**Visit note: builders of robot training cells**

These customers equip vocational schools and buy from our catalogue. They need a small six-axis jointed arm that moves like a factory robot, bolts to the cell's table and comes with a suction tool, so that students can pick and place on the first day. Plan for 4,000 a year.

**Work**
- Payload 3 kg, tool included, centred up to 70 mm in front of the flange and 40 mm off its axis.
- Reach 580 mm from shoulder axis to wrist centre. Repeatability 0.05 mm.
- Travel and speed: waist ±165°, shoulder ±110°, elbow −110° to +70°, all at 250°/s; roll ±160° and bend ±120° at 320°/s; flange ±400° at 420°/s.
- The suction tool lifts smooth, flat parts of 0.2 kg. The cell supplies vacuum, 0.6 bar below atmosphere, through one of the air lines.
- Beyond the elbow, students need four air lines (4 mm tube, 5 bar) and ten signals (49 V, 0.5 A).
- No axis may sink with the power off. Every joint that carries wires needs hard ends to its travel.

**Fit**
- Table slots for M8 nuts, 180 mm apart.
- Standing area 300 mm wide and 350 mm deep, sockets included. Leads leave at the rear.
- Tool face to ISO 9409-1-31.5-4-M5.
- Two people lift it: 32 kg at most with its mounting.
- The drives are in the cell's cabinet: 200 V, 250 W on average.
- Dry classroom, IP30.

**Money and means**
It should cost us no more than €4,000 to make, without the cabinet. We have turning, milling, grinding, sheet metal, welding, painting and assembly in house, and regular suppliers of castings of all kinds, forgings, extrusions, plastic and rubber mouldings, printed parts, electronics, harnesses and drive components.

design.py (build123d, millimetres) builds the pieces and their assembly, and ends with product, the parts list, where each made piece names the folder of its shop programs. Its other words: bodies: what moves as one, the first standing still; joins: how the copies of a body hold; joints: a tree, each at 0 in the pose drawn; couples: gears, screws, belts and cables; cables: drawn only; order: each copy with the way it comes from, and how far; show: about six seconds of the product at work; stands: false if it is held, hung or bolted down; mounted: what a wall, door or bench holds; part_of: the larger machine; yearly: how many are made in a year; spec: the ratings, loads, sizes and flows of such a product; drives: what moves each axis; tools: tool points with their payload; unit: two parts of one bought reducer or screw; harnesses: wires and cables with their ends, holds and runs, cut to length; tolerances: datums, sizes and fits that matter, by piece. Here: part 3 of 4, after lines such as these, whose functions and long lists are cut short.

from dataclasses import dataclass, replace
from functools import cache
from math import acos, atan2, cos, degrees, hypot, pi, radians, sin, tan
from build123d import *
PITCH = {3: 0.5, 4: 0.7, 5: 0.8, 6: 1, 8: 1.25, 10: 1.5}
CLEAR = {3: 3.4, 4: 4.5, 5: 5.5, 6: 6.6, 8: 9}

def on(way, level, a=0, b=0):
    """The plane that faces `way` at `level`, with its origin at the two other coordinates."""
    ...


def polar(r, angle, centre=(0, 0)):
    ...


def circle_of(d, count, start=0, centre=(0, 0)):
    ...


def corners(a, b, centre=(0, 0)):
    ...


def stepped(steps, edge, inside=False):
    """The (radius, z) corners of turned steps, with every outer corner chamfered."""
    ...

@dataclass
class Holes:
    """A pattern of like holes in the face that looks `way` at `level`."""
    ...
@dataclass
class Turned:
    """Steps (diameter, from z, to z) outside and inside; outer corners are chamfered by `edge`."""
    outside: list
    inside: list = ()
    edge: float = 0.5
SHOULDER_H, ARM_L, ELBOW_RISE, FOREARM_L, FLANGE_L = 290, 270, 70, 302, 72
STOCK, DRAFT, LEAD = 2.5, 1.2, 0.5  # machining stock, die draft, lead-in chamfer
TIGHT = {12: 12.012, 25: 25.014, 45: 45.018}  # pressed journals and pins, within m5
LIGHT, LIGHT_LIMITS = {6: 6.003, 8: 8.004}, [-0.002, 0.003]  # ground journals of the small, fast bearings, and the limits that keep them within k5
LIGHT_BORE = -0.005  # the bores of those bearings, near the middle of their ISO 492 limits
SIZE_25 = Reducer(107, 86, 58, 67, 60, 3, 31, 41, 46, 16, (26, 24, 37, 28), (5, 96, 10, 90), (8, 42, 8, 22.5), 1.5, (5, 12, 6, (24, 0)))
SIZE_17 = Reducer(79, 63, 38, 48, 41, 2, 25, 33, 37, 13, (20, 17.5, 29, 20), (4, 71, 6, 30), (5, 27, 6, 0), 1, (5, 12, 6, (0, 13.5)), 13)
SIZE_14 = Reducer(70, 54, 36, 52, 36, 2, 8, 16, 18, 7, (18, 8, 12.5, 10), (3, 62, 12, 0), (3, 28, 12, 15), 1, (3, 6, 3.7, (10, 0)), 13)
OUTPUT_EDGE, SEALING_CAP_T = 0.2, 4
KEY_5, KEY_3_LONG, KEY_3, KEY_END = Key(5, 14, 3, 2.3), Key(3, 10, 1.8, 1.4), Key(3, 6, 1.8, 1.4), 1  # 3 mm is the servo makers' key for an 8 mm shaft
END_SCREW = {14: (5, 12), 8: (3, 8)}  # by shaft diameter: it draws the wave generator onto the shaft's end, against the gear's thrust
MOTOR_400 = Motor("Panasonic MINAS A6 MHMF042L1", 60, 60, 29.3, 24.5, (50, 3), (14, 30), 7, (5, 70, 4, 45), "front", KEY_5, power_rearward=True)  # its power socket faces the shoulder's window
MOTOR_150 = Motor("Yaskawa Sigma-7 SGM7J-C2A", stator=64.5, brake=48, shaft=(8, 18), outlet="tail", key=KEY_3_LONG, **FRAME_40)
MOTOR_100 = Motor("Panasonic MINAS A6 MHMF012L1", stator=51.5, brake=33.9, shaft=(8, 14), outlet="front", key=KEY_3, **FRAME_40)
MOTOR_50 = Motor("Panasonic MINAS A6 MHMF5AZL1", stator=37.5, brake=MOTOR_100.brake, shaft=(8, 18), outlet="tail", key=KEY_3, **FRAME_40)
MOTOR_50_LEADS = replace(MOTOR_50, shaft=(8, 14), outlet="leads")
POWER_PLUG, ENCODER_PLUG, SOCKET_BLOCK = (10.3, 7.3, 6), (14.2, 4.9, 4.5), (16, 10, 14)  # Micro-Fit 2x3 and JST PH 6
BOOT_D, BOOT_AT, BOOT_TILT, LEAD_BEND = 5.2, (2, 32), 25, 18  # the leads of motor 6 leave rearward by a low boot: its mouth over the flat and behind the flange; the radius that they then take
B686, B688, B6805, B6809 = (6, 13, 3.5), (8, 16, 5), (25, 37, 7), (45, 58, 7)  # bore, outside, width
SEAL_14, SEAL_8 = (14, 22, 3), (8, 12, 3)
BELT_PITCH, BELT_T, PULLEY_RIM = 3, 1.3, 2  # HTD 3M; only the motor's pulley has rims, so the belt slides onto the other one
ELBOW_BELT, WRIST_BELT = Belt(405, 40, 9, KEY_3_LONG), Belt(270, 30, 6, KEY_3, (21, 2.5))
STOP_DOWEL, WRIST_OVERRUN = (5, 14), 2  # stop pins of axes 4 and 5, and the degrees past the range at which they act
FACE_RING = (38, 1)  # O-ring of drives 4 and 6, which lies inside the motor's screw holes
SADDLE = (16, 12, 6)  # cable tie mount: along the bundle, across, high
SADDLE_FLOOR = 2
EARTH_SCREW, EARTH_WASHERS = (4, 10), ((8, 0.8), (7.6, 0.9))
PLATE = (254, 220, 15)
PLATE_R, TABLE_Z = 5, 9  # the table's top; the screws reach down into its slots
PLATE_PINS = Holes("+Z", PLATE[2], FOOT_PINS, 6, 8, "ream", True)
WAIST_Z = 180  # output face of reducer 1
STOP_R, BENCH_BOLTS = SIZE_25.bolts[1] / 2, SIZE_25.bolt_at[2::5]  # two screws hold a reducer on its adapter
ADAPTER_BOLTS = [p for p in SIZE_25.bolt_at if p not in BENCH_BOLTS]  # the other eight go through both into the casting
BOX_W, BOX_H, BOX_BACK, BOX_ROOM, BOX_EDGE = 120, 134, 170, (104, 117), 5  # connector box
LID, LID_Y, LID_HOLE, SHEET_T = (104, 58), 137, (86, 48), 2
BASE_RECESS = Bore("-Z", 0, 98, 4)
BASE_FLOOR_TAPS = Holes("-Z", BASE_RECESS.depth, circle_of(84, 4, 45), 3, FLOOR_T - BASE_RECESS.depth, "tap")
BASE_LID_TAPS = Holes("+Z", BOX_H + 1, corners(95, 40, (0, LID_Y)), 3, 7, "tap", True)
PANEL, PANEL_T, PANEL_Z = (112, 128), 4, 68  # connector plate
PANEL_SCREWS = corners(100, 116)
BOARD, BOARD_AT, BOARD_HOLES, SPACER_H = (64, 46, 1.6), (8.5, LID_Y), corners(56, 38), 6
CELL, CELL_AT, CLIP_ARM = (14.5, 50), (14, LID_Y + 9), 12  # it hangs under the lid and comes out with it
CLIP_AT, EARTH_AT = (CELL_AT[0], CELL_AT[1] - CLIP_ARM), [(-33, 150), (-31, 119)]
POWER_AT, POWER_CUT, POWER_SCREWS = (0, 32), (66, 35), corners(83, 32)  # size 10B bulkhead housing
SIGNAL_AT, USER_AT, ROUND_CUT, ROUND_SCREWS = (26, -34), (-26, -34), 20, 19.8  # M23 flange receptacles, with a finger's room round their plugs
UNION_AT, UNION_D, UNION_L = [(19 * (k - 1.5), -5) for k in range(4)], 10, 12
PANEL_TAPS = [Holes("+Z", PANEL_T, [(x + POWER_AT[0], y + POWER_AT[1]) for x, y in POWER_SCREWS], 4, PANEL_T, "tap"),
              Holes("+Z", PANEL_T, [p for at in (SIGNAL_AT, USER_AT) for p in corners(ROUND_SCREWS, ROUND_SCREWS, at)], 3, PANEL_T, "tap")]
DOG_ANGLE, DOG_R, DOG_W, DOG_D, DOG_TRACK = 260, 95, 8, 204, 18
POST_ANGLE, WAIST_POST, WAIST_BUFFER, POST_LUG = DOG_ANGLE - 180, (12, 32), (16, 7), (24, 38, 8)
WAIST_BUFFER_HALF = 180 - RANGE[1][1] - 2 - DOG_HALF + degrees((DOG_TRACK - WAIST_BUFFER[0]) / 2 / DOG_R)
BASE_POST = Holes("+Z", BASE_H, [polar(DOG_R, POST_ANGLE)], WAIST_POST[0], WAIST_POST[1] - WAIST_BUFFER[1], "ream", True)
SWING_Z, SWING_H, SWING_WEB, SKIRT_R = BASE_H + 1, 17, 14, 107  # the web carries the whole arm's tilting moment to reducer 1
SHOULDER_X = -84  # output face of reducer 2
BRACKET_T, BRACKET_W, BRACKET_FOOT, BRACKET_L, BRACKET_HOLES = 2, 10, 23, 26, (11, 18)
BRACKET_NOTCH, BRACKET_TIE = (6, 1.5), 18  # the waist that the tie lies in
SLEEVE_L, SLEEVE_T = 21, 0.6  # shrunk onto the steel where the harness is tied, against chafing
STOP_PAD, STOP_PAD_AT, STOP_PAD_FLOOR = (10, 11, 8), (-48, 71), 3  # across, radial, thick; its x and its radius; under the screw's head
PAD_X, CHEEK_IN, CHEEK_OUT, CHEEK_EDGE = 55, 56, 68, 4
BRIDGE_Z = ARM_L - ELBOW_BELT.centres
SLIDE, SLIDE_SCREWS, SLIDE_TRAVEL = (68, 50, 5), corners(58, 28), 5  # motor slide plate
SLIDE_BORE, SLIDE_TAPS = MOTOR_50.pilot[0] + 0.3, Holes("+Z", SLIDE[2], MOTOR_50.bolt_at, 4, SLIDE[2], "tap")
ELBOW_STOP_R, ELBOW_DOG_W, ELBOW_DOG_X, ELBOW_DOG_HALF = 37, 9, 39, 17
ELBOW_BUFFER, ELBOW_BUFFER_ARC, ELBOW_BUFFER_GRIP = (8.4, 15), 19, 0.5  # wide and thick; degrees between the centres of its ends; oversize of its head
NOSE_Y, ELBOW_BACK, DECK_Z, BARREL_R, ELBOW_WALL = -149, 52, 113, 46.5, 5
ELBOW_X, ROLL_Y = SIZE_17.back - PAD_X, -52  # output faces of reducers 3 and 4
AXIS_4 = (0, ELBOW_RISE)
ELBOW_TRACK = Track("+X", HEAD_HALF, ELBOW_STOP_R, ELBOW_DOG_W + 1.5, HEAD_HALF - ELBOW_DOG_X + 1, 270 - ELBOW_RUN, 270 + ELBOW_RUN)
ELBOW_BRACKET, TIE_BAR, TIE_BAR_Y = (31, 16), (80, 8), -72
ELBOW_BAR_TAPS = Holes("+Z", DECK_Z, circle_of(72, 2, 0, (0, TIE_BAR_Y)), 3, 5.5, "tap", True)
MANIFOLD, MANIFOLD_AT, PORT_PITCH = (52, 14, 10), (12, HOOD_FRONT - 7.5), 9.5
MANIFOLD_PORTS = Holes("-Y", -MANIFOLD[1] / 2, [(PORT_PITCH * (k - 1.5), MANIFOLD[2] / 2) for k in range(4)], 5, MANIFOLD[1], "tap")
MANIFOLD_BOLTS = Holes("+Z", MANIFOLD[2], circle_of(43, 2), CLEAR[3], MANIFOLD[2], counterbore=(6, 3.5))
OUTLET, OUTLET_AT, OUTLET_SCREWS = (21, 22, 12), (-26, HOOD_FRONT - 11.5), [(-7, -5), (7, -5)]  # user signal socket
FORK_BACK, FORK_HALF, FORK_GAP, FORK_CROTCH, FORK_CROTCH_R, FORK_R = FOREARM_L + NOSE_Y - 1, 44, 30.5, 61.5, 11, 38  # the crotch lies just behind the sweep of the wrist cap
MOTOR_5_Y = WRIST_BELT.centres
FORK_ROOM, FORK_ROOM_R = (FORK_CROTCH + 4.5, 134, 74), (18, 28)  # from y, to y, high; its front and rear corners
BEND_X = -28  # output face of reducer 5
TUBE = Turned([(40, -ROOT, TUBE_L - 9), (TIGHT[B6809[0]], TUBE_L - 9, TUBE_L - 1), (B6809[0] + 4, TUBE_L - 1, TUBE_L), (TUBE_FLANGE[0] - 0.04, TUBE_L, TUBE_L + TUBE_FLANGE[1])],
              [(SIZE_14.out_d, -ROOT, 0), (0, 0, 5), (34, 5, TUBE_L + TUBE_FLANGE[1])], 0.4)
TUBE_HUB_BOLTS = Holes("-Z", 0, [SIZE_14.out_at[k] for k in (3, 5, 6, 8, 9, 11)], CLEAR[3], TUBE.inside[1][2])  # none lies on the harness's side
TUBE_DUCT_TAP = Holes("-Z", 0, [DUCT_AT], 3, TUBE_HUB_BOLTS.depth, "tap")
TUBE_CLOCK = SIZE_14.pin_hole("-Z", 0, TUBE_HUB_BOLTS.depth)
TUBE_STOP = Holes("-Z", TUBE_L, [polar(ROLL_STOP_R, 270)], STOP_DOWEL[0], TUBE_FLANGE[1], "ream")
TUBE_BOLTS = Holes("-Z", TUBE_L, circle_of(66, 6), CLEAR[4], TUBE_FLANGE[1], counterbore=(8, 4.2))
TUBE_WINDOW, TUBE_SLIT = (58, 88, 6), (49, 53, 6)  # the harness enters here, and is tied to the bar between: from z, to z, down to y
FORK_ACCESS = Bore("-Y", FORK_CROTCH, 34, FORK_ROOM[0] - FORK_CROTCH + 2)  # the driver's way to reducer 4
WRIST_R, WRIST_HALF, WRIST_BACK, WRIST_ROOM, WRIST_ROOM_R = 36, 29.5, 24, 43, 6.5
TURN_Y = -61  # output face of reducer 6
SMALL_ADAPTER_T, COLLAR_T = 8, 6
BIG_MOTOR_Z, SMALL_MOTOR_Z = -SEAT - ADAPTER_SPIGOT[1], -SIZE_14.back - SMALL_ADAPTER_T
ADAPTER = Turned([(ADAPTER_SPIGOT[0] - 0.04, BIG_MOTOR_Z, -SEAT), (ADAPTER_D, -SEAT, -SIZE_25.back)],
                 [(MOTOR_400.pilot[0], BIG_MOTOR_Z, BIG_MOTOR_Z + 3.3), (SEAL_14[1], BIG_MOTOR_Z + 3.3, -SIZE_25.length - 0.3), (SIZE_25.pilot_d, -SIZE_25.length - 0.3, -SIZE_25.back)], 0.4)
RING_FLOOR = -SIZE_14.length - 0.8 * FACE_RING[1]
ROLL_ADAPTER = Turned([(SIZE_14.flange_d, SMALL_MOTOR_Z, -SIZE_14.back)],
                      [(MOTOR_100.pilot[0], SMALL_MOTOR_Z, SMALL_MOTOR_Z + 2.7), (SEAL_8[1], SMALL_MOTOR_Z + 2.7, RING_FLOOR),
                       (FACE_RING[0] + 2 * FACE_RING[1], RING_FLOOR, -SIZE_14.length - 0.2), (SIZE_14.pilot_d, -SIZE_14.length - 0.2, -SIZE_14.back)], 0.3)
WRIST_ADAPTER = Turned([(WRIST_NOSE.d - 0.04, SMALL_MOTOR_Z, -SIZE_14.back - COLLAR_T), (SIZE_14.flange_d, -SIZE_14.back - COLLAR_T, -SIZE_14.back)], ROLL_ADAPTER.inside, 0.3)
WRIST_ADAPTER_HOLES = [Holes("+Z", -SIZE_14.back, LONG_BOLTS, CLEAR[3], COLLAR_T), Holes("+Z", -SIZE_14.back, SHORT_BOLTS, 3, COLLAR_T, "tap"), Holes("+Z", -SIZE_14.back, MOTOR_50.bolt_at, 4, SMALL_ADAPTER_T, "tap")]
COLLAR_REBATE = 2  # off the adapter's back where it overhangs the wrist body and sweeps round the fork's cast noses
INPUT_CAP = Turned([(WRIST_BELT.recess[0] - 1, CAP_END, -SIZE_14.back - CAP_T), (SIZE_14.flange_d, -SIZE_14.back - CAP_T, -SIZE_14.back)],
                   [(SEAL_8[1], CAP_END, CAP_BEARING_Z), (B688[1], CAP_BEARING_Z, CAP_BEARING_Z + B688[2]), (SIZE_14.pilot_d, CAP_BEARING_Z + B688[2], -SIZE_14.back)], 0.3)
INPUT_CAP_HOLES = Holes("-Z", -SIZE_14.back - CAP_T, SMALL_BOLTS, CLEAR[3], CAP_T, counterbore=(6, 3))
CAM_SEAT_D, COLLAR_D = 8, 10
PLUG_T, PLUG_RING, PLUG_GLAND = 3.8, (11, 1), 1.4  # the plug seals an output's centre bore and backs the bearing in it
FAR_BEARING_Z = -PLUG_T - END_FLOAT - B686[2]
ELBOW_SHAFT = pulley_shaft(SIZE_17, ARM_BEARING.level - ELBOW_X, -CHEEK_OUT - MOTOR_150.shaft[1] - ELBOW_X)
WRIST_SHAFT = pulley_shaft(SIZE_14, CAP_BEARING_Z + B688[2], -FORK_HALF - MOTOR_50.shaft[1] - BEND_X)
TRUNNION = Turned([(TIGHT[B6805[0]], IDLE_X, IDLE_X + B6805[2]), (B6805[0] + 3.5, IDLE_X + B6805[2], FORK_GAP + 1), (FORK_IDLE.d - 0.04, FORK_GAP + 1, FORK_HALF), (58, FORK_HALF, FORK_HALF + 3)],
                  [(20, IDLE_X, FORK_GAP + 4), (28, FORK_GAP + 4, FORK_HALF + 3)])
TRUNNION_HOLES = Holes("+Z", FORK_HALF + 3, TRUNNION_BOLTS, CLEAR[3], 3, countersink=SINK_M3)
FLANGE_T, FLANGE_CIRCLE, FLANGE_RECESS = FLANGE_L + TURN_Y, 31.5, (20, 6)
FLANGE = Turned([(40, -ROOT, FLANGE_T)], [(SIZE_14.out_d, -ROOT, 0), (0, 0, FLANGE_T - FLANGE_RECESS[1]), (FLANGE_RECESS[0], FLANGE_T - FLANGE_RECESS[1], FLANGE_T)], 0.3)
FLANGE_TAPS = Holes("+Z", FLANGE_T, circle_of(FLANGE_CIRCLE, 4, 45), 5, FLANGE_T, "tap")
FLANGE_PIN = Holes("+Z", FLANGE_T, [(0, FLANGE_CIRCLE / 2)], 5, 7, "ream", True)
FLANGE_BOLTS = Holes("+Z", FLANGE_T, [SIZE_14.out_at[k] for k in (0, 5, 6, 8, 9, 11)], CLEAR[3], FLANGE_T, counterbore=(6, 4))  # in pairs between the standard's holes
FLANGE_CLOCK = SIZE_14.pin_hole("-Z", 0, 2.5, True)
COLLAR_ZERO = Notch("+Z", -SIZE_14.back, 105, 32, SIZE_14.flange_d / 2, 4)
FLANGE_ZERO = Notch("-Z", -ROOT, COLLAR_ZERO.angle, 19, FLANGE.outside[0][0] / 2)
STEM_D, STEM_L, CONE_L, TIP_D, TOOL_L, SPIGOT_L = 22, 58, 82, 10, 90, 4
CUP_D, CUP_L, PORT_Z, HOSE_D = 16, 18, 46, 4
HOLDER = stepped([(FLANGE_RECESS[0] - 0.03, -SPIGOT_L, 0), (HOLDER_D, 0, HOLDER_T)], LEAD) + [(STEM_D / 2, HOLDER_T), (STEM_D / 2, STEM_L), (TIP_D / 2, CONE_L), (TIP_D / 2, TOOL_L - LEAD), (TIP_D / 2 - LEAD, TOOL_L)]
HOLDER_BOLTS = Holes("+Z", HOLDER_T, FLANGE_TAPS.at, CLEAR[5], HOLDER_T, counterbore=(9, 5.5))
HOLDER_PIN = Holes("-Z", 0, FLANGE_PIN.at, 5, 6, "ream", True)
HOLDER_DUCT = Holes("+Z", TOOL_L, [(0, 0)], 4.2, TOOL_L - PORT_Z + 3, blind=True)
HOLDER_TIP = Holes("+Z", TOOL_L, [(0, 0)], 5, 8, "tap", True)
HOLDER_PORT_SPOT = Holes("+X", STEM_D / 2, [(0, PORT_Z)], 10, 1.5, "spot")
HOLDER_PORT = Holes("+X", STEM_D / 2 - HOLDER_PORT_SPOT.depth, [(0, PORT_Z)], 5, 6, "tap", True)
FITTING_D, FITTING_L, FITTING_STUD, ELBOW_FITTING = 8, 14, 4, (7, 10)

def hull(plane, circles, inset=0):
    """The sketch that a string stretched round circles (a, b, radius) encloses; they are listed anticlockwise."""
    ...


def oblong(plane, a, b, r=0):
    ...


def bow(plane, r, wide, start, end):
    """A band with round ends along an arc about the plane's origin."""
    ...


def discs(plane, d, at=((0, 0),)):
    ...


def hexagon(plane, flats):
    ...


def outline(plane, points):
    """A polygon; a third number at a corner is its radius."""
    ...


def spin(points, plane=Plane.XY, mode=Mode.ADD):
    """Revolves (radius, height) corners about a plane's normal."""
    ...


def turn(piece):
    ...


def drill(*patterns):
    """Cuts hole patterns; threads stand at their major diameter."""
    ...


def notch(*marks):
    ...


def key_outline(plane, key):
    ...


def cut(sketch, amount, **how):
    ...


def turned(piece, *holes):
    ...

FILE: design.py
def make_wrist_adapter():
    with BuildPart() as adapter:
        turn(WRIST_ADAPTER)
        for side in (-1, 1):
            cut(oblong(on("+Z", -SIZE_14.back - COLLAR_T, side * (WRIST_HALF + 5)), 10, SIZE_14.flange_d), COLLAR_REBATE)
        drill(*WRIST_ADAPTER_HOLES)
        notch(COLLAR_ZERO)
    return adapter.part


def make_input_cap():
    return turned(INPUT_CAP, INPUT_CAP_HOLES)


def make_wrist_trunnion():
    return turned(TRUNNION, TRUNNION_HOLES)


def make_tool_flange():
    with BuildPart() as flange:
        turn(FLANGE)
        drill(FLANGE_TAPS, FLANGE_PIN, FLANGE_BOLTS, FLANGE_CLOCK)
        notch(FLANGE_ZERO)
    return flange.part


def make_roll_shaft():
    with BuildPart() as tube:
        turn(TUBE)
        for start, end, floor in (TUBE_WINDOW, TUBE_SLIT):
            cut(oblong(on("+Y", floor, 0, (start + end) / 2), 60, end - start), 20)
        drill(TUBE_HUB_BOLTS, TUBE_DUCT_TAP, TUBE_BOLTS, TUBE_CLOCK, TUBE_STOP)
    return tube.part


def keyseats(shaft, key):
    """The floors of the keys of wave generator and pulley."""
    return key.floor(CAM_SEAT_D, shaft.outside[2][2]), key.floor(B688[0], shaft.outside[0][1] + 2 * KEY_END + key.long)


def keyed(shaft, key):
    with BuildPart() as part:
        turn(shaft)
        for floor in keyseats(shaft, key):
            cut(key_outline(floor, key), key.size)
    return part.part


def make_elbow_pulley_shaft():
    return keyed(ELBOW_SHAFT, ELBOW_BELT.key)


def make_wrist_pulley_shaft():
    return keyed(WRIST_SHAFT, WRIST_BELT.key)


def make_cup_holder():
    with BuildPart() as holder:
        spin([(0, -SPIGOT_L), *HOLDER, (0, TOOL_L)])
        drill(HOLDER_BOLTS, HOLDER_PIN, HOLDER_DUCT, HOLDER_TIP, HOLDER_PORT_SPOT, HOLDER_PORT)
    return holder.part


def make_air_manifold():
    with BuildPart() as block:
        extrude(oblong(Plane.XY, *MANIFOLD[:2], 2), MANIFOLD[2])
        drill(MANIFOLD_PORTS, MANIFOLD_BOLTS)
    return block.part


# ---------------------------------------------------------------- sheet pieces and the board


def make_connector_plate():
    with BuildPart() as plate:
        extrude(oblong(Plane.XY, *PANEL, 4), PANEL_T)
        cut(oblong(on("+Z", 0, *POWER_AT), *POWER_CUT, 2), PANEL_T)
        for d, at in ((ROUND_CUT + 0.3, [SIGNAL_AT, USER_AT]), (UNION_D + 0.5, UNION_AT), (CLEAR[4], PANEL_SCREWS)):
            cut(discs(Plane.XY, d, at), PANEL_T)
        drill(*PANEL_TAPS)
    return plate.part


def make_box_lid():
    with BuildPart() as lid:
        extrude(oblong(Plane.XY, *LID, 5), SHEET_T)
        cut(discs(on("+Z", 0, 0, -LID_Y), CLEAR[3], [*BASE_LID_TAPS.at, CLIP_AT]), SHEET_T)
    return lid.part


def make_bottom_cover():
    with BuildPart() as cover:
        extrude(discs(Plane.XY, BASE_RECESS.d - 1), SHEET_T)
        cut(discs(Plane.XY, CLEAR[3], BASE_FLOOR_TAPS.at), SHEET_T)
    return cover.part


def make_waist_buffer():
    """Both its ends lie on the dog's path round the waist; its origin is on the post."""
    with BuildPart() as block:
        extrude(hull(Plane.XY, [(*polar(DOG_R, side * WAIST_BUFFER_HALF, (-DOG_R, 0)), WAIST_BUFFER[0] / 2) for side in (-1, 1)]), WAIST_BUFFER[1], taper=1)
        cut(discs(Plane.XY, WAIST_POST[0] - 0.4), WAIST_BUFFER[1])
    return block.part


def make_elbow_buffer():
    """Its head is pressed into the end of the track; its body is narrower, and has room to bulge."""
    with BuildPart() as block:
        extrude(bow(Plane.XY, ELBOW_STOP_R, ELBOW_BUFFER[0], 0, ELBOW_BUFFER_ARC), ELBOW_BUFFER[1], taper=1)
        extrude(discs(Plane.XY, ELBOW_TRACK.width + ELBOW_BUFFER_GRIP, [(ELBOW_STOP_R, 0)]), ELBOW_BUFFER[1], taper=1)
    return block.part


def make_motor_slide():
    with BuildPart() as slide:
        with BuildSketch():
            RectangleRounded(*SLIDE[:2], 5)
            with Locations(*SLIDE_SCREWS):
                SlotCenterToCenter(SLIDE_TRAVEL, CLEAR[4], rotation=90, mode=Mode.SUBTRACT)
            Circle(SLIDE_BORE / 2, mode=Mode.SUBTRACT)
        extrude(amount=SLIDE[2])
        drill(SLIDE_TAPS)
    return slide.part


def make_cable_bracket():
    """The foot lies on z = 0 toward -x; the tongue rises at x = 0 and has a waist for the tie."""
    t, (long, deep) = BRACKET_T, BRACKET_NOTCH
    with BuildPart() as bracket:
        extrude(outline(Plane.XZ, [(-BRACKET_FOOT, 0), (0, 0, 2 * t), (0, BRACKET_L), (-t, BRACKET_L), (-t, t, t), (-BRACKET_FOOT, t)]), BRACKET_W / 2, both=True)
        cut(discs(Plane.XY, CLEAR[3], [(-s, 0) for s in BRACKET_HOLES]), t)
        for y in (-BRACKET_W / 2, BRACKET_W / 2):
            cut(oblong(on("-X", 0, y, BRACKET_TIE), 2 * deep, long), t)
    return bracket.part

def make_tie_bar():
    with BuildPart() as bar:
        extrude(oblong(Plane.XY, *TIE_BAR, 2), BRACKET_T)
        cut(discs(on("+Z", 0, 0, -TIE_BAR_Y), CLEAR[3], ELBOW_BAR_TAPS.at), BRACKET_T)
    return bar.part


def make_encoder_board():
    with BuildPart() as board:
        extrude(oblong(Plane.XY, *BOARD[:2]), BOARD[2])
        cut(discs(Plane.XY, 3.2, BOARD_HOLES), BOARD[2])
    return board.part


# ---------------------------------------------------------------- bought drives
# The reducers' teeth and rollers, the oval of their cams, and the motors' windings and bearings are left off


def thread(d, start, end, male=False, pitch=None):
    return {"male": male, "d": d, "pitch": pitch or PITCH[d], "from": list(start), "to": list(end)}


def reducer_ring(u):
    """Circular spline, flange and the outer race of the crossed roller bearing."""
    race, teeth, groove = u.out_d / 2 + 0.05, u.cam_d / 2 + 0.6, u.pilot_d / 2 + 1.4 * u.cord
    with BuildPart() as ring:
        spin([(race, -u.step), (u.body_d / 2 - LEAD, -u.step), (u.body_d / 2 - 0.01, -u.step - LEAD), (u.body_d / 2 - 0.01, -u.front), (u.flange_d / 2, -u.front), (u.flange_d / 2, -u.back),
              (groove, -u.back), (groove, 0.8 * u.cord - u.back), (u.pilot_d / 2 - 0.01, 0.8 * u.cord - u.back), (u.pilot_d / 2 - 0.01, LEAD - u.length), (u.pilot_d / 2 - LEAD, -u.length),
              (teeth, -u.length), (teeth, 0.7 - u.out_t), (race, 0.7 - u.out_t), (race, 1 - u.out_t), (race + 2, -(u.out_t + u.step) / 2), (race, -u.step - 1)])
        cut(discs(on("-Z", -u.front), CLEAR[u.bolts[0]], u.bolt_at), u.back - u.front)
    return ring.part


def reducer_output(u):
    """Flexible cup, output flange and inner race."""
    race, cup, (pin_d, _, pin_depth, pin_at) = u.out_d / 2 - 0.01, u.cam_d / 2 + 0.05, u.pin
    centre = stepped([(u.centre, -u.out_t, 0)], 0.3, True)[::-1]
    with BuildPart() as output:
        spin([*centre, (cup, -u.out_t), (cup, 1 - u.length), (cup + 0.5, 1 - u.length), (cup + 0.5, 0.6 - u.out_t), (race, 0.6 - u.out_t), (race, 1 - u.out_t),
              (race + 2, -(u.out_t + u.step) / 2), (race, -u.step - 1), (race, -OUTPUT_EDGE), (race - OUTPUT_EDGE, 0)])
        cut(discs(Plane.XY, u.out_bolts[0], u.out_at), 1 - u.out_t)
        cut(discs(Plane.XY, pin_d, [pin_at]), -pin_depth)
    return output.part


def keyway(plane, shaft_d, key, length):
    reach = shaft_d / 2 + key.way
    cut(oblong(plane.shift_origin(plane.origin + plane.x_dir * reach / 2), reach, key.size), length)


def wave_generator(u, shaft_d, key, hole):
    """Its keyed bore ends in a floor, with a hole for the end screw or the shaft's journal."""
    (hub, start, end, floor), r, mouth = u.hub, shaft_d / 2 + 0.01, 1 - u.length
    with BuildPart() as cam:
        spin([(hole / 2, -start), (hub / 2, -start), (hub / 2, -end), (u.cam_d / 2, -end), (u.cam_d / 2, mouth), (r + 0.3, mouth), (r, mouth + 0.3), (r, -floor), (hole / 2, -floor)])
        keyway(on("+Z", mouth), shaft_d, key, -floor - mouth)
    return cam.part


def sockets(m):
    """Planes at the mouths of a motor's power and encoder sockets: z is the way out, x the row of pins."""
    if m.outlet == "front":
        y = (m.frame + SOCKET_BLOCK[1]) / 2
        power = on("-Z" if m.power_rearward else "+Z", -m.stator - 2 - m.power_rearward * SOCKET_BLOCK[2], -8, y)
        return power, on("+Z", -m.stator - m.brake - 1, 8, y)
    if m.outlet == "tail":
        return [Plane((x, 0, -m.length), x_dir=(0, 1, 0), z_dir=(0, 0, -1)) for x in (-3, 10)]
    return [Plane((m.frame / 2 + BOOT_AT[0], 0, -BOOT_AT[1]), x_dir=(0, 1, 0), z_dir=(sin(radians(BOOT_TILT)), 0, -cos(radians(BOOT_TILT))))]


def motor_section(m, top, length, socket=None):
    """A length of the motor's square case, relieved at the corners for its screws."""
    extrude(oblong(on("-Z", top), m.frame, m.frame, m.frame * 0.15), length)
    cut(discs(on("-Z", min(top, -m.flange_t)), m.frame * 0.45, circle_of(m.bolts[1] + m.frame * 0.45 - 2 * m.bolts[0], 4, 45)), length)
    if socket is not None and m.outlet != "leads":
        mouth, plug = sockets(m)[socket], (POWER_PLUG, ENCODER_PLUG)[socket]
        if m.outlet == "front":
            extrude(oblong(mouth, *SOCKET_BLOCK[:2]), -SOCKET_BLOCK[2])
            cut(oblong(mouth, *plug[:2]), -plug[2])
        elif socket:
            for mouth, plug in zip(sockets(m), (POWER_PLUG, ENCODER_PLUG)):
                cut(oblong(mouth, *plug[:2]), -plug[2])


def motor_stator(m):
    shaft, gap = m.shaft[0] / 2 + 0.03, m.frame / 4 + 0.4
    with BuildPart() as stator:
        motor_section(m, 0, m.stator)
        if m.outlet == "leads":
            extrude(discs(sockets(m)[0], BOOT_D), -2 * BOOT_D)
        spin([(0, 0), (m.pilot[0] / 2 - 0.01, 0), (m.pilot[0] / 2 - 0.01, m.pilot[1] - LEAD), (m.pilot[0] / 2 - LEAD, m.pilot[1]), (0, m.pilot[1])])
        spin([(0, 5), (shaft, 5), (shaft, -9.95), (gap, -9.95), (gap, 5.95 - m.stator), (shaft, 5.95 - m.stator), (shaft, -m.stator), (0, -m.stator)], mode=Mode.SUBTRACT)
        cut(discs(Plane.XY, CLEAR[m.bolts[0]], m.bolt_at), -m.flange_t)
    return stator.part


def motor_brake(m):
    with BuildPart() as brake:
        motor_section(m, -m.stator, m.brake, 0)
        cut(discs(on("-Z", -m.stator), m.shaft[0] + 1), m.brake)
        cut(discs(on("-Z", -m.stator - 7.8), m.frame * 0.7 + 1), 3.4)
    return brake.part


def motor_encoder(m):
    with BuildPart() as encoder:
        motor_section(m, m.encoder - m.length, m.encoder, 1)
        cut(discs(on("-Z", m.encoder - m.length), m.frame * 0.7), 7)
    return encoder.part


def motor_rotor(m):
    """Shaft with its keyseat and tapped end, magnets, brake disc and code disc."""
    (d, long), code = m.shaft, m.encoder - m.length - 4
    with BuildPart() as rotor:
        spin([(0, long), (d / 2 - LEAD, long), (d / 2, long - LEAD), (d / 2, code), (0, code)])
        for top, across, thick in ((-10, m.frame / 2, m.stator - 16), (-m.stator - 8, m.frame * 0.7, 3), (code, m.frame * 0.55, 1)):
            extrude(discs(on("-Z", top), across), thick)
        cut(key_outline(m.key.floor(d, long), m.key), m.key.size)
        cut(discs(on("-Z", long), END_SCREW[d][0]), END_SCREW[d][1])
    return rotor.part


def grub_planes(stage):
    """A pulley's two set screws hold it along the shaft: one bears on the key, one on the shaft."""
    z = (stage.pulley_w + (stage.recess[1] if stage.recess else 0)) / 2
    return on("+X", B688[0] / 2 - stage.key.seat + stage.key.size, 0, z), on("+Y", B688[0] / 2, 0, z)


def pulley(stage, on_motor):
    with BuildPart() as wheel:
        with BuildSketch():
            Circle(stage.pulley_d / 2)
            with PolarLocations(stage.pulley_d / 2 - 0.3, stage.teeth):
                Circle(0.95, mode=Mode.SUBTRACT)
        extrude(amount=stage.pulley_w)
        if on_motor:
            for z in (0, stage.pulley_w - 1):
                extrude(discs(on("+Z", z), stage.pulley_d + 2 * PULLEY_RIM), 1)
        elif stage.recess:
            cut(discs(Plane.XY, stage.recess[0]), stage.recess[1])
        cut(discs(Plane.XY, B688[0] + 0.02), stage.pulley_w)
        keyway(Plane.XY, B688[0], stage.key, stage.pulley_w)
        for plane in grub_planes(stage):
            cut(discs(plane.offset(-1), 3), stage.pulley_d)
    return wheel.part


def belt(stage):
    # The belt's teeth are left off
    wheels = [(0, 0, stage.pulley_d / 2), (stage.centres, 0, stage.pulley_d / 2)]
    with BuildPart() as band:
        extrude(hull(Plane.XY, wheels, -BELT_T), stage.wide / 2, both=True)
        cut(hull(Plane.XY, wheels, -0.02), stage.wide, both=True)
    return band.part


# ---------------------------------------------------------------- standard and other bought parts


def spun(*points):
    with BuildPart() as part:
        spin(points)
    return part.part


def ring(inside, outside, wide):
    return spun((inside / 2, 0), (outside / 2, 0), (outside / 2, wide), (inside / 2, wide))


def bearing_ring(size, outer):
    # The balls are drawn as a ridge on the inner ring
    inside, outside, wide = size
    race, ball = round(inside + 0.32 * (outside - inside), 1) / 2 + 0.05 * outer, wide / 6
    seat = stepped([(outside if outer else inside + LIGHT_BORE * (inside in LIGHT), 0, wide)], 0.3, not outer)
    return spun(*seat, (race, wide), (race, wide / 2 + ball), (race + ball, wide / 2), (race, wide / 2 - ball), (race, 0))


def o_ring(inside, cord):
    with BuildPart() as part:
        Torus((inside + cord) / 2, cord / 2)
    return part.part


def screw(standard, d, length):
    tip, r = min(0.12 * d, 0.6), d / 2
    head = {3: 2.75, 4: 3.5, 5: 4.25, 6: 5, 8: 6.5, 10: 8}[d]
    top = {"ISO4762": [(r, 0), (head, 0), (head, 0.9 * d), (head - 0.08 * d, d), (0, d)],
           "ISO7380": [(r, 0), (0.95 * d, 0), (0.95 * d, 0.08 * d), (0.86 * d, 0.22 * d), (0.42 * d, 0.55 * d), (0, 0.55 * d)],
           "ISO10642": [(r, -0.62 * d), (1.12 * d, 0), (0, 0)],
           "ISO4026": [(r, 0), (0, 0)]}[standard]
    key = {"ISO4762": {3: 2.5, 4: 3, 5: 4, 6: 5, 8: 6, 10: 8}[d], "ISO4026": d / 2}.get(standard, (d + 1) / 2)
    with BuildPart() as part:
        spin([(0, -length), (r - tip, -length), (r, tip - length), *top])
        cut(hexagon(on("-Z", top[-1][1]), key), (0.55 if standard == "ISO4762" else 0.38) * d)
    return part.part


def hex_part(flats, low, high, *points):
    """A revolved body with a hexagon from `low` to `high`; a bore in the body goes through both."""
    with BuildPart() as part:
        extrude(hexagon(on("+Z", low), flats), high - low)
        cut(discs(on("+Z", low), flats - 1), high - low)
        spin(points)
    return part.part


def earth_screw():
    """Its captive plain washer and spring washer are drawn in one with it, pressed flat"""
    (plain_d, plain_t), (spring_d, spring_t) = EARTH_WASHERS
    with BuildPart() as part:
        extrude(discs(Plane.XY, plain_d), plain_t)
        extrude(discs(on("+Z", plain_t), spring_d), spring_t)
        add(Pos(0, 0, plain_t + spring_t) * screw("ISO4762", *EARTH_SCREW))
    return part.part


def dowel(d, length):
    return turned(Turned([(d, 0, length)], edge=0.1 * d))


def parallel_key(key):
    with BuildPart() as part:
        extrude(key_outline(Plane.XY, key), key.size)
    return part.part


def stop_pad():
    with BuildPart() as pad:
        extrude(oblong(Plane.XY, *STOP_PAD[:2], 1.5), STOP_PAD[2])
        drill(Holes("+Z", STOP_PAD[2], [(0, 0)], CLEAR[3], STOP_PAD[2], counterbore=(6.2, STOP_PAD[2] - STOP_PAD_FLOOR)))
    return pad.part


def blanking_plug():
    """Its bead snaps behind the wall of the fork."""
    r, wall = FORK_ACCESS.d / 2, FORK_ROOM[0] - FORK_CROTCH
    return spun((0, 0), (r - 0.9, 0), (r - 0.9, -wall - 0.8), (r - 0.3, -wall - 0.8), (r + 0.35, -wall), (r, -wall), (r, 0), (r + 1.5, 0), (r + 1.5, 1), (0, 1))


def sleeve(width):
    with BuildPart() as tube:
        extrude(oblong(Plane.XY, BRACKET_T + 2 * SLEEVE_T, width + 2 * SLEEVE_T, SLEEVE_T), SLEEVE_L)
        cut(oblong(Plane.XY, BRACKET_T, width), SLEEVE_L)
    return tube.part


def saddle():
    with BuildPart() as part:
        extrude(oblong(Plane.XY, *SADDLE[:2], 2), SADDLE[2])
        cut(oblong(on("+Y", 0, 0, SADDLE[2] - 1.6), 5, 1.2), SADDLE[1], both=True)
        drill(Holes("+Z", SADDLE[2], [(0, 0)], CLEAR[3], SADDLE[2], counterbore=(6.2, SADDLE[2] - SADDLE_FLOOR)))
    return part.part


def spacer():
    return hex_part(5.5, 0, SPACER_H, (0, -6), (1.5, -6), (1.5, 0), (2.5, 0), (2.5, SPACER_H), (1.5, SPACER_H), (1.5, 0.8), (0, 0.8))


def cell_clip():
    r = CELL[0] / 2
    with BuildPart() as clip:
        extrude(discs(on("+Y", 0, -CLIP_ARM, r + 1), 2 * r + 2), 5, both=True)
        extrude(oblong(on("+Z", 0, 2 - CLIP_ARM / 2), CLIP_ARM + 4, 10), 2)
        cut(discs(on("+Y", 0, -CLIP_ARM, r + 1), 2 * r), 5, both=True)
        cut(discs(Plane.XY, CLEAR[3]), 2)
    return clip.part


def power_socket():
    """Size 10B bulkhead housing with its locking pegs and a 42-pole crimp insert."""
    with BuildPart() as part:
        extrude(oblong(Plane.XY, 93, 43, 4), 4)
        extrude(oblong(Plane.XY, 73, 43, 5), 28)
        extrude(oblong(on("-Z", 0), POWER_CUT[0] - 2, POWER_CUT[1] - 1, 2), 10)
        extrude(discs(on("+Y", 0, 0, 17), 7, circle_of(44, 2)), 26, both=True)
        cut(oblong(on("+Z", 12), 66, 36, 3), 16)
        extrude(discs(on("+Z", 12), 1.6, [(6 * i - 18, 4.6 * j - 11.5) for i in range(7) for j in range(6)]), 9)
        cut(discs(Plane.XY, CLEAR[4], POWER_SCREWS), 4)
    return part.part


def round_socket():
    with BuildPart() as part:
        extrude(oblong(Plane.XY, 26, 26, 3), 3)
        spin([(0, -6), (ROUND_CUT / 2, -6), (ROUND_CUT / 2, 9), (11.2, 9), (11.2, 20), (9.5, 20), (9.5, 10), (0, 10)])
        cut(discs(Plane.XY, 3.2, corners(ROUND_SCREWS, ROUND_SCREWS)), 3)
    return part.part


def user_outlet():
    """Surface socket for ten lines and two screens: its mouth looks forward, its wires enter from behind."""
    with BuildPart() as part:
        extrude(oblong(Plane.XY, *OUTLET[:2], 2), OUTLET[2])
        fillet(part.edges().group_by(Axis.Z)[-1], 1.5)
        cut(oblong(on("+Y", -OUTLET[1] / 2, 0, 5), 16, 5, 1), 3)
        drill(Holes("+Z", OUTLET[2], OUTLET_SCREWS, CLEAR[3], OUTLET[2], counterbore=(5.8, 5.5)))
    return part.part


def air_union():
    r, far = HOSE_D / 2, -PANEL_T - UNION_L
    return hex_part(12, 0, 4, (r, far), (UNION_D / 2, far), (UNION_D / 2, 0), (5.7, 0), (5.7, 4), (4.5, 4), (4.5, UNION_L), (r, UNION_L), (r, 2), (1.25, 2), (1.25, -4), (r, -4))


def push_in():
    r = FITTING_D / 2
    return hex_part(FITTING_D, 0, 5, (1.2, -FITTING_STUD), (2.5, -FITTING_STUD), (2.5, 0), (r - 0.1, 0), (r - 0.1, FITTING_L - 2.5), (3, FITTING_L - 2.5), (3, FITTING_L - 1), (r, FITTING_L - 1),
                    (r, FITTING_L), (HOSE_D / 2, FITTING_L), (HOSE_D / 2, 4), (1.2, 4))


def push_in_elbow():
    r, side = FITTING_D / 2, on("+Y", 0, 0, ELBOW_FITTING[0])
    with BuildPart() as part:
        add(hex_part(FITTING_D, 0, 3, (1.2, -FITTING_STUD), (2.5, -FITTING_STUD), (2.5, 0), (r - 0.1, 0), (r - 0.1, ELBOW_FITTING[0] + r, 1), (0, ELBOW_FITTING[0] + r), (0, ELBOW_FITTING[0] + 1), (1.2, ELBOW_FITTING[0] + 1)))
        extrude(discs(side.offset(1.5), FITTING_D - 1), ELBOW_FITTING[1] - 1.5)
        cut(discs(side, 2), 3)
        cut(discs(side.offset(3), HOSE_D), ELBOW_FITTING[1])
    return part.part


def suction_cup():
    return spun((1, -5), (2.5, -5), (2.5, 0), (4.5, 0), (4.5, 7), (6.5, 9), (4, 12), (CUP_D / 2, CUP_L - 0.6), (CUP_D / 2, CUP_L), (CUP_D / 2 - 0.8, CUP_L), (1, 13))


# ---------------------------------------------------------------- list of pieces

WHITE, CAST, BAR, MOULDED, NYLON = "#eef1f0 paint", "aluminium A356", "aluminium 6061-T6", ("ABS", "#eef1f0 plastic"), ("PA6", "white plastic")
MADE = {
    "Table plate": (BAR, "#4a4b4f paint"), "Base": (CAST, WHITE), "Bottom cover": ("steel DC01", "zinc steel"), "Box lid": ("aluminium 5052-H32", WHITE),
    "Connector plate": ("mild steel S235", "zinc steel"), "Encoder board": ("FR4", "green"), "Motor adapter": (BAR, "aluminium"), "Swing plate": (CAST, WHITE), "Waist buffer": ("rubber NBR", "black rubber"),
    "Shoulder": (CAST, WHITE), "Cable bracket": ("steel DC01", "zinc steel"), "Upper arm": (CAST, WHITE), "Cable cheek": (CAST, WHITE), "Arm cover": MOULDED,
    "Motor slide": (BAR, "aluminium"), "Elbow pulley shaft": ("alloy steel 42CrMo4", "steel"), "Elbow housing": (CAST, WHITE), "Elbow hood": MOULDED,
    "Elbow tail cover": MOULDED, "Tie bar": ("steel DC01", "zinc steel"), "Air manifold": (BAR, WHITE), "Roll adapter": (BAR, "aluminium"), "Roll shaft": ("aluminium 7075-T6", "aluminium"),
    "Forearm fork": (CAST, WHITE), "Fork cheek": (CAST, WHITE), "Fork cover": MOULDED, "Input cap": (BAR, "aluminium"), "Wrist pulley shaft": ("alloy steel 42CrMo4", "steel"), "Wrist trunnion": ("aluminium 7075-T6", "aluminium"),
    "Wrist body": (CAST, WHITE), "Wrist cap": MOULDED, "Wrist adapter": (BAR, WHITE), "Tool flange": ("stainless steel 303", "stainless steel"), "Cup holder": (BAR, "aluminium"),
    "Elbow buffer": ("TPU", "black rubber"), "Bore plug": (BAR, "aluminium"), "Motor guard": NYLON, "Cheek liner": NYLON, "Journal liner": NYLON, "Roll duct": NYLON,
    "Lead anchor": NYLON, "Bend stop pin": ("alloy steel 42CrMo4", "steel"),
}
pieces, shapes = {}, {}
for name, (material, finish) in MADE.items():
    folder = name.lower().replace(" ", "_")
    pieces[name], shapes[name] = {"folder": folder, "material": material, "finish": finish}, (globals()[f"make_{folder}"],)


def buy(name, bought, shape, **words):
    pieces[name], shapes[name] = {"bought": bought, **words}, shape
    return name


def buy_motor(name, m, rating, grams):
    (d, long), (tap, deep) = m.shaft, END_SCREW[m.shaft[0]]
    bought = f"AC servo motor 200 V {rating}, {m.frame} mm frame, shaft {d}x{long} with keyseat and tapped end, with 24 V brake and absolute encoder" + ", with high-flex leads from a rearward outlet" * (m.outlet == "leads")
    bought += ", power socket facing away from the load" * m.power_rearward
    bought += f"; short-bodied {m.model}, {m.length:g} mm long with its brake; shaft end, pilot, flange holes and outlets to order"
    for part, shape, share, finish in (("stator", motor_stator, 0.52, "black paint"), ("rotor", motor_rotor, 0.2, "steel"), ("brake", motor_brake, 0.23, "dark grey paint"), ("encoder", motor_encoder, 0.05, "black plastic")):
        buy(f"{name} {part}", bought, (shape, m), finish=finish, material="steel", grams=round(share * grams))
    pieces[f"{name} rotor"]["threads"] = [thread(tap, (0, 0, long), (0, 0, long - deep))]


def buy_reducer(name, u, rating, grams, shaft_d, key, hole, finish="steel"):
    bought = f"strain wave reducer {rating}, with crossed roller bearing and output seal, " + f"{u.centre} H7 centre bore, " * bool(u.centre) + f"wave generator bored {shaft_d} and keyed to order"
    buy(f"{name} ring", bought, (reducer_ring, u), finish=finish, material="steel", grams=round(0.68 * grams))
    buy(f"{name} output", bought, (reducer_output, u), finish=finish, material="steel", grams=round(0.2 * grams), threads=[thread(u.out_bolts[0], (*p, 0), (*p, 1 - u.out_t)) for p in u.out_at])
    buy(f"{name} wave generator", bought, (wave_generator, u, shaft_d, key, hole), finish="steel", material="steel", grams=round(0.12 * grams))


def buy_screw(d, length, standard="ISO4762"):
    kind = {"ISO4762": "Cap screw", "ISO7380": "Button screw", "ISO10642": "Countersunk screw", "ISO4026": "Set screw"}[standard]
    return buy(f"{kind} M{d}x{length}", f"{standard} M{d}x{length}", (screw, standard, d, length))


buy_motor("Motor 400 W", MOTOR_400, "400 W 1.27 N m", 1550)
buy_motor("Motor 150 W", MOTOR_150, "150 W 0.48 N m", 800)
buy_motor("Motor 100 W", MOTOR_100, "100 W 0.32 N m", 640)
buy_motor("Bend motor", MOTOR_50, "50 W 0.16 N m", 500)
buy_motor("Flange motor", MOTOR_50_LEADS, "50 W 0.16 N m", 500)
buy_reducer("Reducer 25", SIZE_25, "size 25, 100:1", 1500, MOTOR_400.shaft[0], MOTOR_400.key, CLEAR[5])
buy_reducer("Reducer 17", SIZE_17, "size 17, 100:1", 680, CAM_SEAT_D, ELBOW_BELT.key, B686[0] + 0.1)
buy_reducer("Roll reducer", SIZE_14, "flat size 14, 80:1, for an end screw", 330, MOTOR_100.shaft[0], MOTOR_100.key, CLEAR[3])
buy_reducer("Bend reducer", SIZE_14, "flat size 14, 80:1, for a through shaft", 330, CAM_SEAT_D, WRIST_BELT.key, B686[0] + 0.1)
buy_reducer("Flange reducer", SIZE_14, "flat size 14, 50:1", 330, MOTOR_50_LEADS.shaft[0], MOTOR_50_LEADS.key, CLEAR[3], finish="blackened steel")
for number, size, bought, grams in (("686", B686, "open ball bearing 618/6, 6x13x3.5, clearance MC4", 2), ("688", B688, "shielded ball bearing 688, 8x16x5, clearance MC4", 4),
                                    ("6805", B6805, "BEARING 6805", 0), ("6809", B6809, "sealed thin ball bearing 6809, 45x58x7", 40)):
    for which, share in (("inner", 0.3), ("outer", 0.7)):
        buy(f"Bearing {number} {which}", bought, (bearing_ring, size, which == "outer"), **(dict(material="steel", finish="steel", grams=share * grams) if grams else {}))
for size in (*((u.pilot_d, u.cord) for u in (SIZE_25, SIZE_17, SIZE_14)), FACE_RING, PLUG_RING):
    buy(f"O ring {size[0]}", "ORING {}x{}".format(*size), (o_ring, *size))
for size in (SEAL_14, SEAL_8):
    buy(f"Shaft seal {size[0]}", "radial lip seal {}x{}x{}".format(*size), (ring, *size), material="rubber NBR", finish="black rubber", grams=1)
buy("Sealing cap", f"sealing cap {SIZE_14.centre}x{SEALING_CAP_T}, rubber on a steel cup", (turned, Turned([(SIZE_14.centre, 0, SEALING_CAP_T)], edge=0.3)), material="rubber NBR", finish="black rubber", grams=1)
for size in ((3, 6), (5, 12), STOP_DOWEL, (6, 16)):
    buy("Dowel {}x{}".format(*size), "ISO2338 {}x{}".format(*size), (dowel, *size))
for key in (KEY_5, KEY_3_LONG, KEY_3):
    buy(key.name, f"parallel key DIN 6885 A {key.size}x{key.size}x{key.long}", (parallel_key, key), material="steel", finish="steel", grams=round(0.007 * key.size ** 2 * key.long, 1))
for name, stage, u in (("Elbow", ELBOW_BELT, SIZE_17), ("Bend", WRIST_BELT, SIZE_14)):
    buy(f"Belt {stage.length}", f"toothed belt HTD {stage.length}-3M-{stage.wide}", (belt, stage), material="rubber", finish="black rubber", grams=round(stage.length * stage.wide / 360))
    grubs = [thread(3, plane.origin + plane.z_dir * 7, plane.origin) for plane in grub_planes(stage)]
    for which, kind in (("motor", "flanged"), ("input", "counterbored" if stage.recess else "plain")):
        buy(f"{name} {which} pulley", f"{kind} toothed pulley HTD 3M-{stage.wide}, {stage.teeth} teeth, bore 8 with keyway", (pulley, stage, which == "motor"),
            material="aluminium", finish="aluminium", grams=round(0.0019 * stage.pulley_d ** 2 * stage.pulley_w), threads=grubs)
    long = FAR_BEARING_Z + u.hub[1]
    buy(f"{name} cam spacer", f"steel spacer ring 6x8x{long:g}", (ring, B686[0] + 0.1, 8, long), material="steel", finish="steel", grams=round(0.17 * long, 1))
buy("Waist stop post", "hardened and ground dowel pin ISO 8734 {} m6 x {}".format(*WAIST_POST), (turned, Turned([(TIGHT[WAIST_POST[0]], 0, WAIST_POST[1])], edge=0.8)), material="steel", finish="steel", grams=28)
buy("Stop pad", "counterbored polyurethane stop block {}x{}x{} for M3, 95 Shore A".format(*STOP_PAD), (stop_pad,), material="TPU", finish="black rubber", grams=6)
buy("Washer M10", "ISO7089 M10", (ring, 10.5, 20, 2))
buy("Washer M4", "ISO7089 M4", (ring, 4.3, 9, 0.8))
buy("Earth washer", "serrated lock washer DIN 6798 for M4", (ring, 4.3, 8, 0.8), material="steel", finish="zinc steel", grams=0.2)
buy("Earth screw", "socket cap screw M{}x{} with captive spring and plain washers".format(*EARTH_SCREW), (earth_screw,), material="steel", finish="zinc steel", grams=2.2,
    threads=[thread(EARTH_SCREW[0], (0, 0, 0), (0, 0, sum(t for _, t in EARTH_WASHERS) - EARTH_SCREW[1]), True)])
buy("Nut M3", "ISO4032 M3", (hex_part, 5.5, 0, 2.4, (1.5, 0), (2.5, 0), (2.5, 2.4), (1.5, 2.4)))
buy("Foot screw", "ISO4762 M10x30", (screw, "ISO4762", 10, 30), finish="zinc steel")
buy("Tool screw", "ISO4762 M5x12", (screw, "ISO4762", 5, 12), finish="zinc steel")
buy("Table screw", "ISO4762 M8x16", (screw, "ISO4762", 8, 16), hosted=True)
buy("Tie mount", "screw-on cable tie mount M3", (saddle,), material="PA6", finish="black plastic", grams=1)
for name, width in (("Bracket", BRACKET_W), ("Bar", TIE_BAR[1])):
    buy(f"{name} sleeve", f"heat-shrink sleeve 9.5, {SLEEVE_L} long", (sleeve, width), material="LDPE", finish="black plastic", grams=0.3)
buy("Board spacer", "hexagon spacer M3x6, male and female", (spacer,), material="brass", finish="brass", grams=1.3, threads=[thread(3, (0, 0, 0), (0, 0, -6), True), thread(3, (0, 0, SPACER_H), (0, 0, 0.8))])
buy("Backup battery", "primary lithium battery ER14505 3.6 V 2.4 Ah, with leads", (dowel, *CELL), material="steel", finish="#6a3fa0 plastic", grams=19)
buy("Battery clip", "P-clip 14.5 mm", (cell_clip,), material="PA6", finish="white plastic", grams=1)
buy("Power socket", "heavy-duty bulkhead connector 10B, 42 poles and earth, 250 V 10 A", (power_socket,), material="aluminium", finish="grey paint", grams=170)
buy("Encoder socket", "M23 flange receptacle, 17 poles", (round_socket,), material="brass", finish="nickel", grams=35)
buy("User socket", "M23 flange receptacle, 12 poles", (round_socket,), material="brass", finish="nickel", grams=35)
buy("User outlet", "surface socket, 12 poles, 49 V 0.5 A", (user_outlet,), material="PA6", finish="#b4b7b6 plastic", grams=8)
buy("Air union", "push-in bulkhead union for 4 mm tube, M10x1", (air_union,), material="brass", finish="nickel", grams=9, threads=[thread(UNION_D, (0, 0, 0), (0, 0, -PANEL_T - UNION_L), True, 1)])
buy("Union nut", "lock nut M10x1, 12 across flats", (hex_part, 12, 0, 3, (5, 0), (5.7, 0), (5.7, 3), (5, 3)), material="brass", finish="nickel", grams=1, threads=[thread(UNION_D, (0, 0, 0), (0, 0, 3), pitch=1)])
buy("Air fitting", "straight push-in fitting M5 for 4 mm tube", (push_in,), material="brass", finish="brass", grams=3, threads=[thread(5, (0, 0, 0), (0, 0, -FITTING_STUD), True)])
buy("Air elbow", "swivel elbow push-in fitting M5 for 4 mm tube", (push_in_elbow,), material="brass", finish="brass", grams=4, threads=[thread(5, (0, 0, 0), (0, 0, -FITTING_STUD), True)])
buy("Access plug", "snap-in blanking plug 34 mm", (blanking_plug,), material="LDPE", finish="white plastic", grams=2)
buy("Suction cup", "bellows suction cup 16 mm with M5 stud", (suction_cup,), material="rubber NBR", finish="black rubber", grams=5, threads=[thread(5, (0, 0, 0), (0, 0, -5), True)])

# ---------------------------------------------------------------- where things are

PLATE_AT = Pos(0, 0, TABLE_Z)
BASE_AT = PLATE_AT * Pos(0, 0, PLATE[2])
SWING_AT = BASE_AT * Pos(0, 0, SWING_Z)
SHOULDER_AT = BASE_AT * Pos(0, 0, SHOULDER_H)
ELBOW_AT = SHOULDER_AT * Pos(0, 0, ARM_L)
WRIST_AT = ELBOW_AT * Pos(0, -FOREARM_L, ELBOW_RISE)
FLIP, HALF_TURN = Rot(180, 0, 0), Rot(0, 0, 180)


def at(frame, *face):
    return frame * on(*face).location


def up(frame, z):
    return frame * Pos(0, 0, z)


def over(frame, holes, lift=0):
    return [frame * place for place in holes.places(lift)]


DRIVE = {1: up(BASE_AT, WAIST_Z), 2: at(SHOULDER_AT, "-X", SHOULDER_X), 3: at(ELBOW_AT, "+X", ELBOW_X),
         4: at(ELBOW_AT, "-Y", ROLL_Y, *AXIS_4), 5: at(WRIST_AT, "+X", BEND_X), 6: at(WRIST_AT, "-Y", TURN_Y)}
MOTOR = {1: ("Motor 400 W", MOTOR_400, up(DRIVE[1], BIG_MOTOR_Z)),
         2: ("Motor 400 W", MOTOR_400, up(DRIVE[2], BIG_MOTOR_Z) * Rot(0, 0, -90)),
         3: ("Motor 150 W", MOTOR_150, at(SHOULDER_AT, "-X", -CHEEK_OUT, 0, BRIDGE_Z)),
         4: ("Motor 100 W", MOTOR_100, up(DRIVE[4], SMALL_MOTOR_Z)),
         5: ("Bend motor", MOTOR_50, at(WRIST_AT, "-X", -FORK_HALF, MOTOR_5_Y) * Rot(0, 0, 90)),
         6: ("Flange motor", MOTOR_50_LEADS, up(DRIVE[6], SMALL_MOTOR_Z))}
AXES = {1: "waist", 2: "shoulder", 3: "elbow", 4: "roll", 5: "bend", 6: "flange"}
LINKS = ["base", "shoulder", "upper arm", "elbow", "forearm", "wrist", "tool"]
PANEL_AT = at(BASE_AT, "+Y", BOX_BACK, 0, PANEL_Z) * HALF_TURN
TOOL_AT = up(DRIVE[6], FLANGE_T)
MANIFOLD_PLACE = at(ELBOW_AT, "+Z", DECK_Z, *MANIFOLD_AT)
CELL_PLACE = at(BASE_AT, "-X", CELL_AT[0] + CELL[1] / 2, CELL_AT[1], BASE_LID_TAPS.level - 1 - CELL[0] / 2)
HOSE_PORT = 0  # the air line by which the cell's ejector draws on the suction cup

# ---------------------------------------------------------------- assembly, step by step
# Set screws and the screws of drives, links and stop pads go in with medium threadlocker

places, bodies, joins, steps = {}, {link: [] for link in LINKS}, [], [[]]
motors, gears, belts, mounts, earths = {}, {}, {}, {}, {}


def copy(piece, body, place):
    places.setdefault(piece, []).append(place)
    bodies.setdefault(body, []).append(f"{piece}-{len(places[piece])}")
    return bodies[body][-1]


def way(place, direction=(0, 0, 1)):
    return [round(v, 4) + 0.0 for v in (place * Pos(direction)).position - place.position]


def spot(place, *point):
    return [round(v, 2) + 0.0 for v in (place * Pos(*point)).position]


def step(copies, place, travel):
    """The copies come along the z of `place`: from above it, or from below if `travel` is negative."""
    steps[-1].append({"put": list(copies), "from": way(place, (0, 0, 1 if travel > 0 else -1)), "travel": abs(travel)})


def by_way_of(*moves):
    """Gives the last step its way in as straight moves, from its place outward."""
    steps[-1][-1] = {"put": steps[-1][-1]["put"], "path": list(moves)}


def put(piece, body, where, travel):
    many = where if isinstance(where, list) else [where]
    copies = [copy(piece, body, place) for place in many]
    step(copies, many[0], travel)
    return copies if isinstance(where, list) else copies[0]


def screws(body, where, d, length, standard="ISO4762"):
    return put(buy_screw(d, length, standard), body, where, length + 15)


def press(copies, into):
    joins.extend([one, into, "press"] for one in ([copies] if isinstance(copies, str) else copies))


def aside():
    """Begins a group that is built on the bench."""
    steps.append([])


def bring(group, place, travel):
    built = steps.pop()
    steps[-1].append({"group": group, "steps": [{"put": built[0]["put"]}, *built[1:]]})
    step([f"@{group}"], place, travel)


def fit_bearing(number, place, inner_body, outer_body, travel):
    rings = copy(f"Bearing {number} inner", inner_body, place), copy(f"Bearing {number} outer", outer_body, place)
    step(rings, place, travel)
    return rings


def fit_saddle(key, body, place):
    mounts[key] = put("Tie mount", body, place, 20), place
    screws(body, up(place, SADDLE_FLOOR), 3, 8, "ISO7380")


def fit_earth(key, body, place):
    """The serrated washer bites into the casting. One lead's ring lies between it and the screw's captive washers, with no gap drawn for it"""
    put("Earth washer", body, place, 20)
    earths[key] = put("Earth screw", body, up(place, 0.8), 25), up(place, 0.8)

def fit_earths(key, body, studs):
    """The lead that comes and the lead that goes on have a screw each."""
    for end_name, place in zip(("in", "out"), studs):
        fit_earth(f"{key} {end_name}", body, place)


def fit_anchor(piece, body, place, travel, guard, guard_at):
    """A steel strip for a harness tie, with its sleeve shrunk on at the bench."""
    aside()
    strip = put(piece, body, place, 20)
    press(put(guard, body, place * guard_at, 60), strip)  # it slips on loose and grips when heated; it is drawn at its shrunk size
    bring(f"{body} {piece.lower()}", place, travel)


def fit_motor(axis, screw_length):
    (name, m, place), link = MOTOR[axis], LINKS[axis - 1]
    motors[axis] = {part: copy(f"{name} {part}", f"{AXES[axis]} rotor" if part == "rotor" else link, place) for part in ("stator", "rotor", "brake", "encoder")}
    step(motors[axis].values(), place, -90)
    screws(link, [at(place, "-Z", -m.flange_t, *p) for p in m.bolt_at], m.bolts[0], screw_length)


def fit_motor_key(axis):
    _, m, place = MOTOR[axis]
    put(m.key.name, f"{AXES[axis]} rotor", place * m.key.floor(*m.shaft).location, m.key.size + 1)


def fit_cam(axis, name, u):
    """The wave generator goes onto the motor's key, and the end screw draws its floor against the shaft's end."""
    (_, m, place), body = MOTOR[axis], f"{AXES[axis]} rotor"
    place = up(place, m.shaft[1] + u.hub[3])
    fit_motor_key(axis)
    gears[axis] = [put(f"{name} wave generator", body, place, 40)]
    screws(body, up(place, -u.hub[1]), *END_SCREW[m.shaft[0]])


def fit_reducer(axis, name, u, travel, on_belt=False):
    """On the bench the reducer gets its dowel, and the plug or cap that shuts its centre bore."""
    place, link, (pin_d, pin_l, pin_depth, pin_at) = DRIVE[axis], LINKS[axis], u.pin
    aside()
    parts = copy(f"{name} ring", LINKS[axis - 1], place), copy(f"{name} output", link, place)
    step(parts, place, travel)
    press(put(f"Dowel {pin_d}x{pin_l}", link, at(place, "+Z", -pin_depth, *pin_at), 15), parts[1])
    if on_belt:
        aside()
        put("Bore plug", link, place * FLIP, 10)
        put(f"O ring {PLUG_RING[0]}", link, up(place, PLUG_RING[1] / 2 - PLUG_GLAND), 10)
        bring(f"plug {axis}", place, 10)
    elif u.centre:
        press(put("Sealing cap", link, up(place, -SEALING_CAP_T), 10), parts[1])
    if on_belt or u is SIZE_25:
        put(f"O ring {u.pilot_d}", LINKS[axis - 1], up(place, 0.4 * u.cord - u.back), -15)
    bring(f"reducer {axis}", place, travel)
    return parts[1]


def fit_pulley_shaft(axis, piece, shaft, key, reducer, u, travel):
    """The wave generator is shut in between the shaft's shoulder and the small bearing. The outer rings slide in their seats, between two opposed shoulders."""
    place, body = DRIVE[axis], f"{AXES[axis]} input"
    aside()
    spindle = put(piece, body, place, 20)
    put(key.name, body, place * keyseats(shaft, key)[0].location, 10)
    gears[axis] = [put(f"{reducer} wave generator", body, place, 40)]
    put(f"{AXES[axis].title()} cam spacer", body, up(place, -u.hub[1]), 20)
    far = fit_bearing("686", up(place, FAR_BEARING_Z), body, LINKS[axis], 15)
    near = fit_bearing("688", up(place, shaft.outside[1][1] - B688[2]), body, LINKS[axis - 1], -30)
    press([near[0], far[0]], spindle)
    bring(piece.lower(), place, travel)


def fit_pulley(piece, stage, body, place):
    wheel = put(piece, body, place, 25)
    for plane in grub_planes(stage):
        screws(body, up(place * plane.location, 6), 3, 6, "ISO4026")
    return wheel


def fit_large_drive(axis):
    """Motor, adapter and size 25 reducer are joined on the bench and go in as one."""
    place, link = DRIVE[axis], LINKS[axis - 1]
    aside()
    adapter = put("Motor adapter", link, place, 50)
    press(put("Shaft seal 14", link, up(place, ADAPTER.inside[1][1] + 0.7), 20), adapter)
    fit_motor(axis, 14)
    fit_cam(axis, "Reducer 25", SIZE_25)
    gears[axis].append(fit_reducer(axis, "Reducer 25", SIZE_25, 50))
    screws(link, [at(place, "+Z", -SIZE_25.front, *p) for p in BENCH_BOLTS], 5, 16)
    bring(f"drive {axis}", place, 180)
    screws(link, [at(place, "+Z", -SIZE_25.front, *p) for p in ADAPTER_BOLTS], 5, 30)


def build_small_drive(axis, adapter, reducer):
    place, link = DRIVE[axis], LINKS[axis - 1]
    aside()
    adapter = put(adapter, link, place, 20)
    press(put("Shaft seal 8", link, up(place, ROLL_ADAPTER.inside[1][1]), 15), adapter)
    fit_motor(axis, 10)
    fit_cam(axis, reducer, SIZE_14)
    put(f"O ring {FACE_RING[0]}", link, up(place, (RING_FLOOR - SIZE_14.length) / 2), 25)
    gears[axis].append(fit_reducer(axis, reducer, SIZE_14, 30))


def fit_belt_drive(axis, stage, shaft, pulley_z, toward_motor):
    """The motor on its slide, both pulleys and the belt; sliding the motor tensions it."""
    place, link, name = MOTOR[axis][2], LINKS[axis - 1], AXES[axis]
    put(stage.key.name, f"{name} input", DRIVE[axis] * keyseats(shaft, stage.key)[1].location, 10)
    driven = fit_pulley(f"{name.title()} input pulley", stage, f"{name} input", up(DRIVE[axis], pulley_z) * FLIP)
    aside()
    put("Motor slide", link, place, 20)
    fit_motor(axis, 10)
    fit_motor_key(axis)
    driver = fit_pulley(f"{name.title()} motor pulley", stage, f"{name} rotor", up(place, place.position.X - DRIVE[axis].position.X - pulley_z))
    bring(f"motor {axis}", place, MOTOR[axis][1].length + 30)
    band = copy(f"Belt {stage.length}", link, up(DRIVE[axis], pulley_z - stage.pulley_w / 2) * Rot(0, 0, toward_motor))
    steps[-1].append({"put": [band], "in_place": "wound"})  # with the loose motor pushed toward the joint, it is looped round the motor's pulley and slid onto the rimless one
    seats = [at(place, "+Z", SLIDE[2], *p) for p in SLIDE_SCREWS]
    put("Washer M4", link, seats, 20)
    screws(link, [up(seat, 0.8) for seat in seats], 4, 12)
    belts[axis] = {"between": [driven, driver], "belt": band}


# Base, with the board and drive 1. The table plate lies on an assembly stand that is open under its access holes.
plate = put("Table plate", "base", PLATE_AT, 20)
press(put("Dowel 6x16", "base", over(PLATE_AT, PLATE_PINS, -PLATE_PINS.depth), 20), plate)
aside()
base = put("Base", "base", BASE_AT, 20)
post_at = over(BASE_AT, BASE_POST)[0] * Rot(0, 0, POST_ANGLE)
post = put("Waist stop post", "base", up(post_at, -BASE_POST.depth), 40)
press(post, base)
waist_buffer = put("Waist buffer", "base", post_at, 20)  # 90 Shore A; the post takes the blow, and the buffer is renewed after a crash
press(waist_buffer, post)
joins.append([waist_buffer, base, "glue"])
put("Bottom cover", "base", up(BASE_AT, BASE_RECESS.depth - SHEET_T), -20)
screws("base", over(BASE_AT, BASE_FLOOR_TAPS, SHEET_T), 3, 8, "ISO7380")
bring("base", BASE_AT, 30)
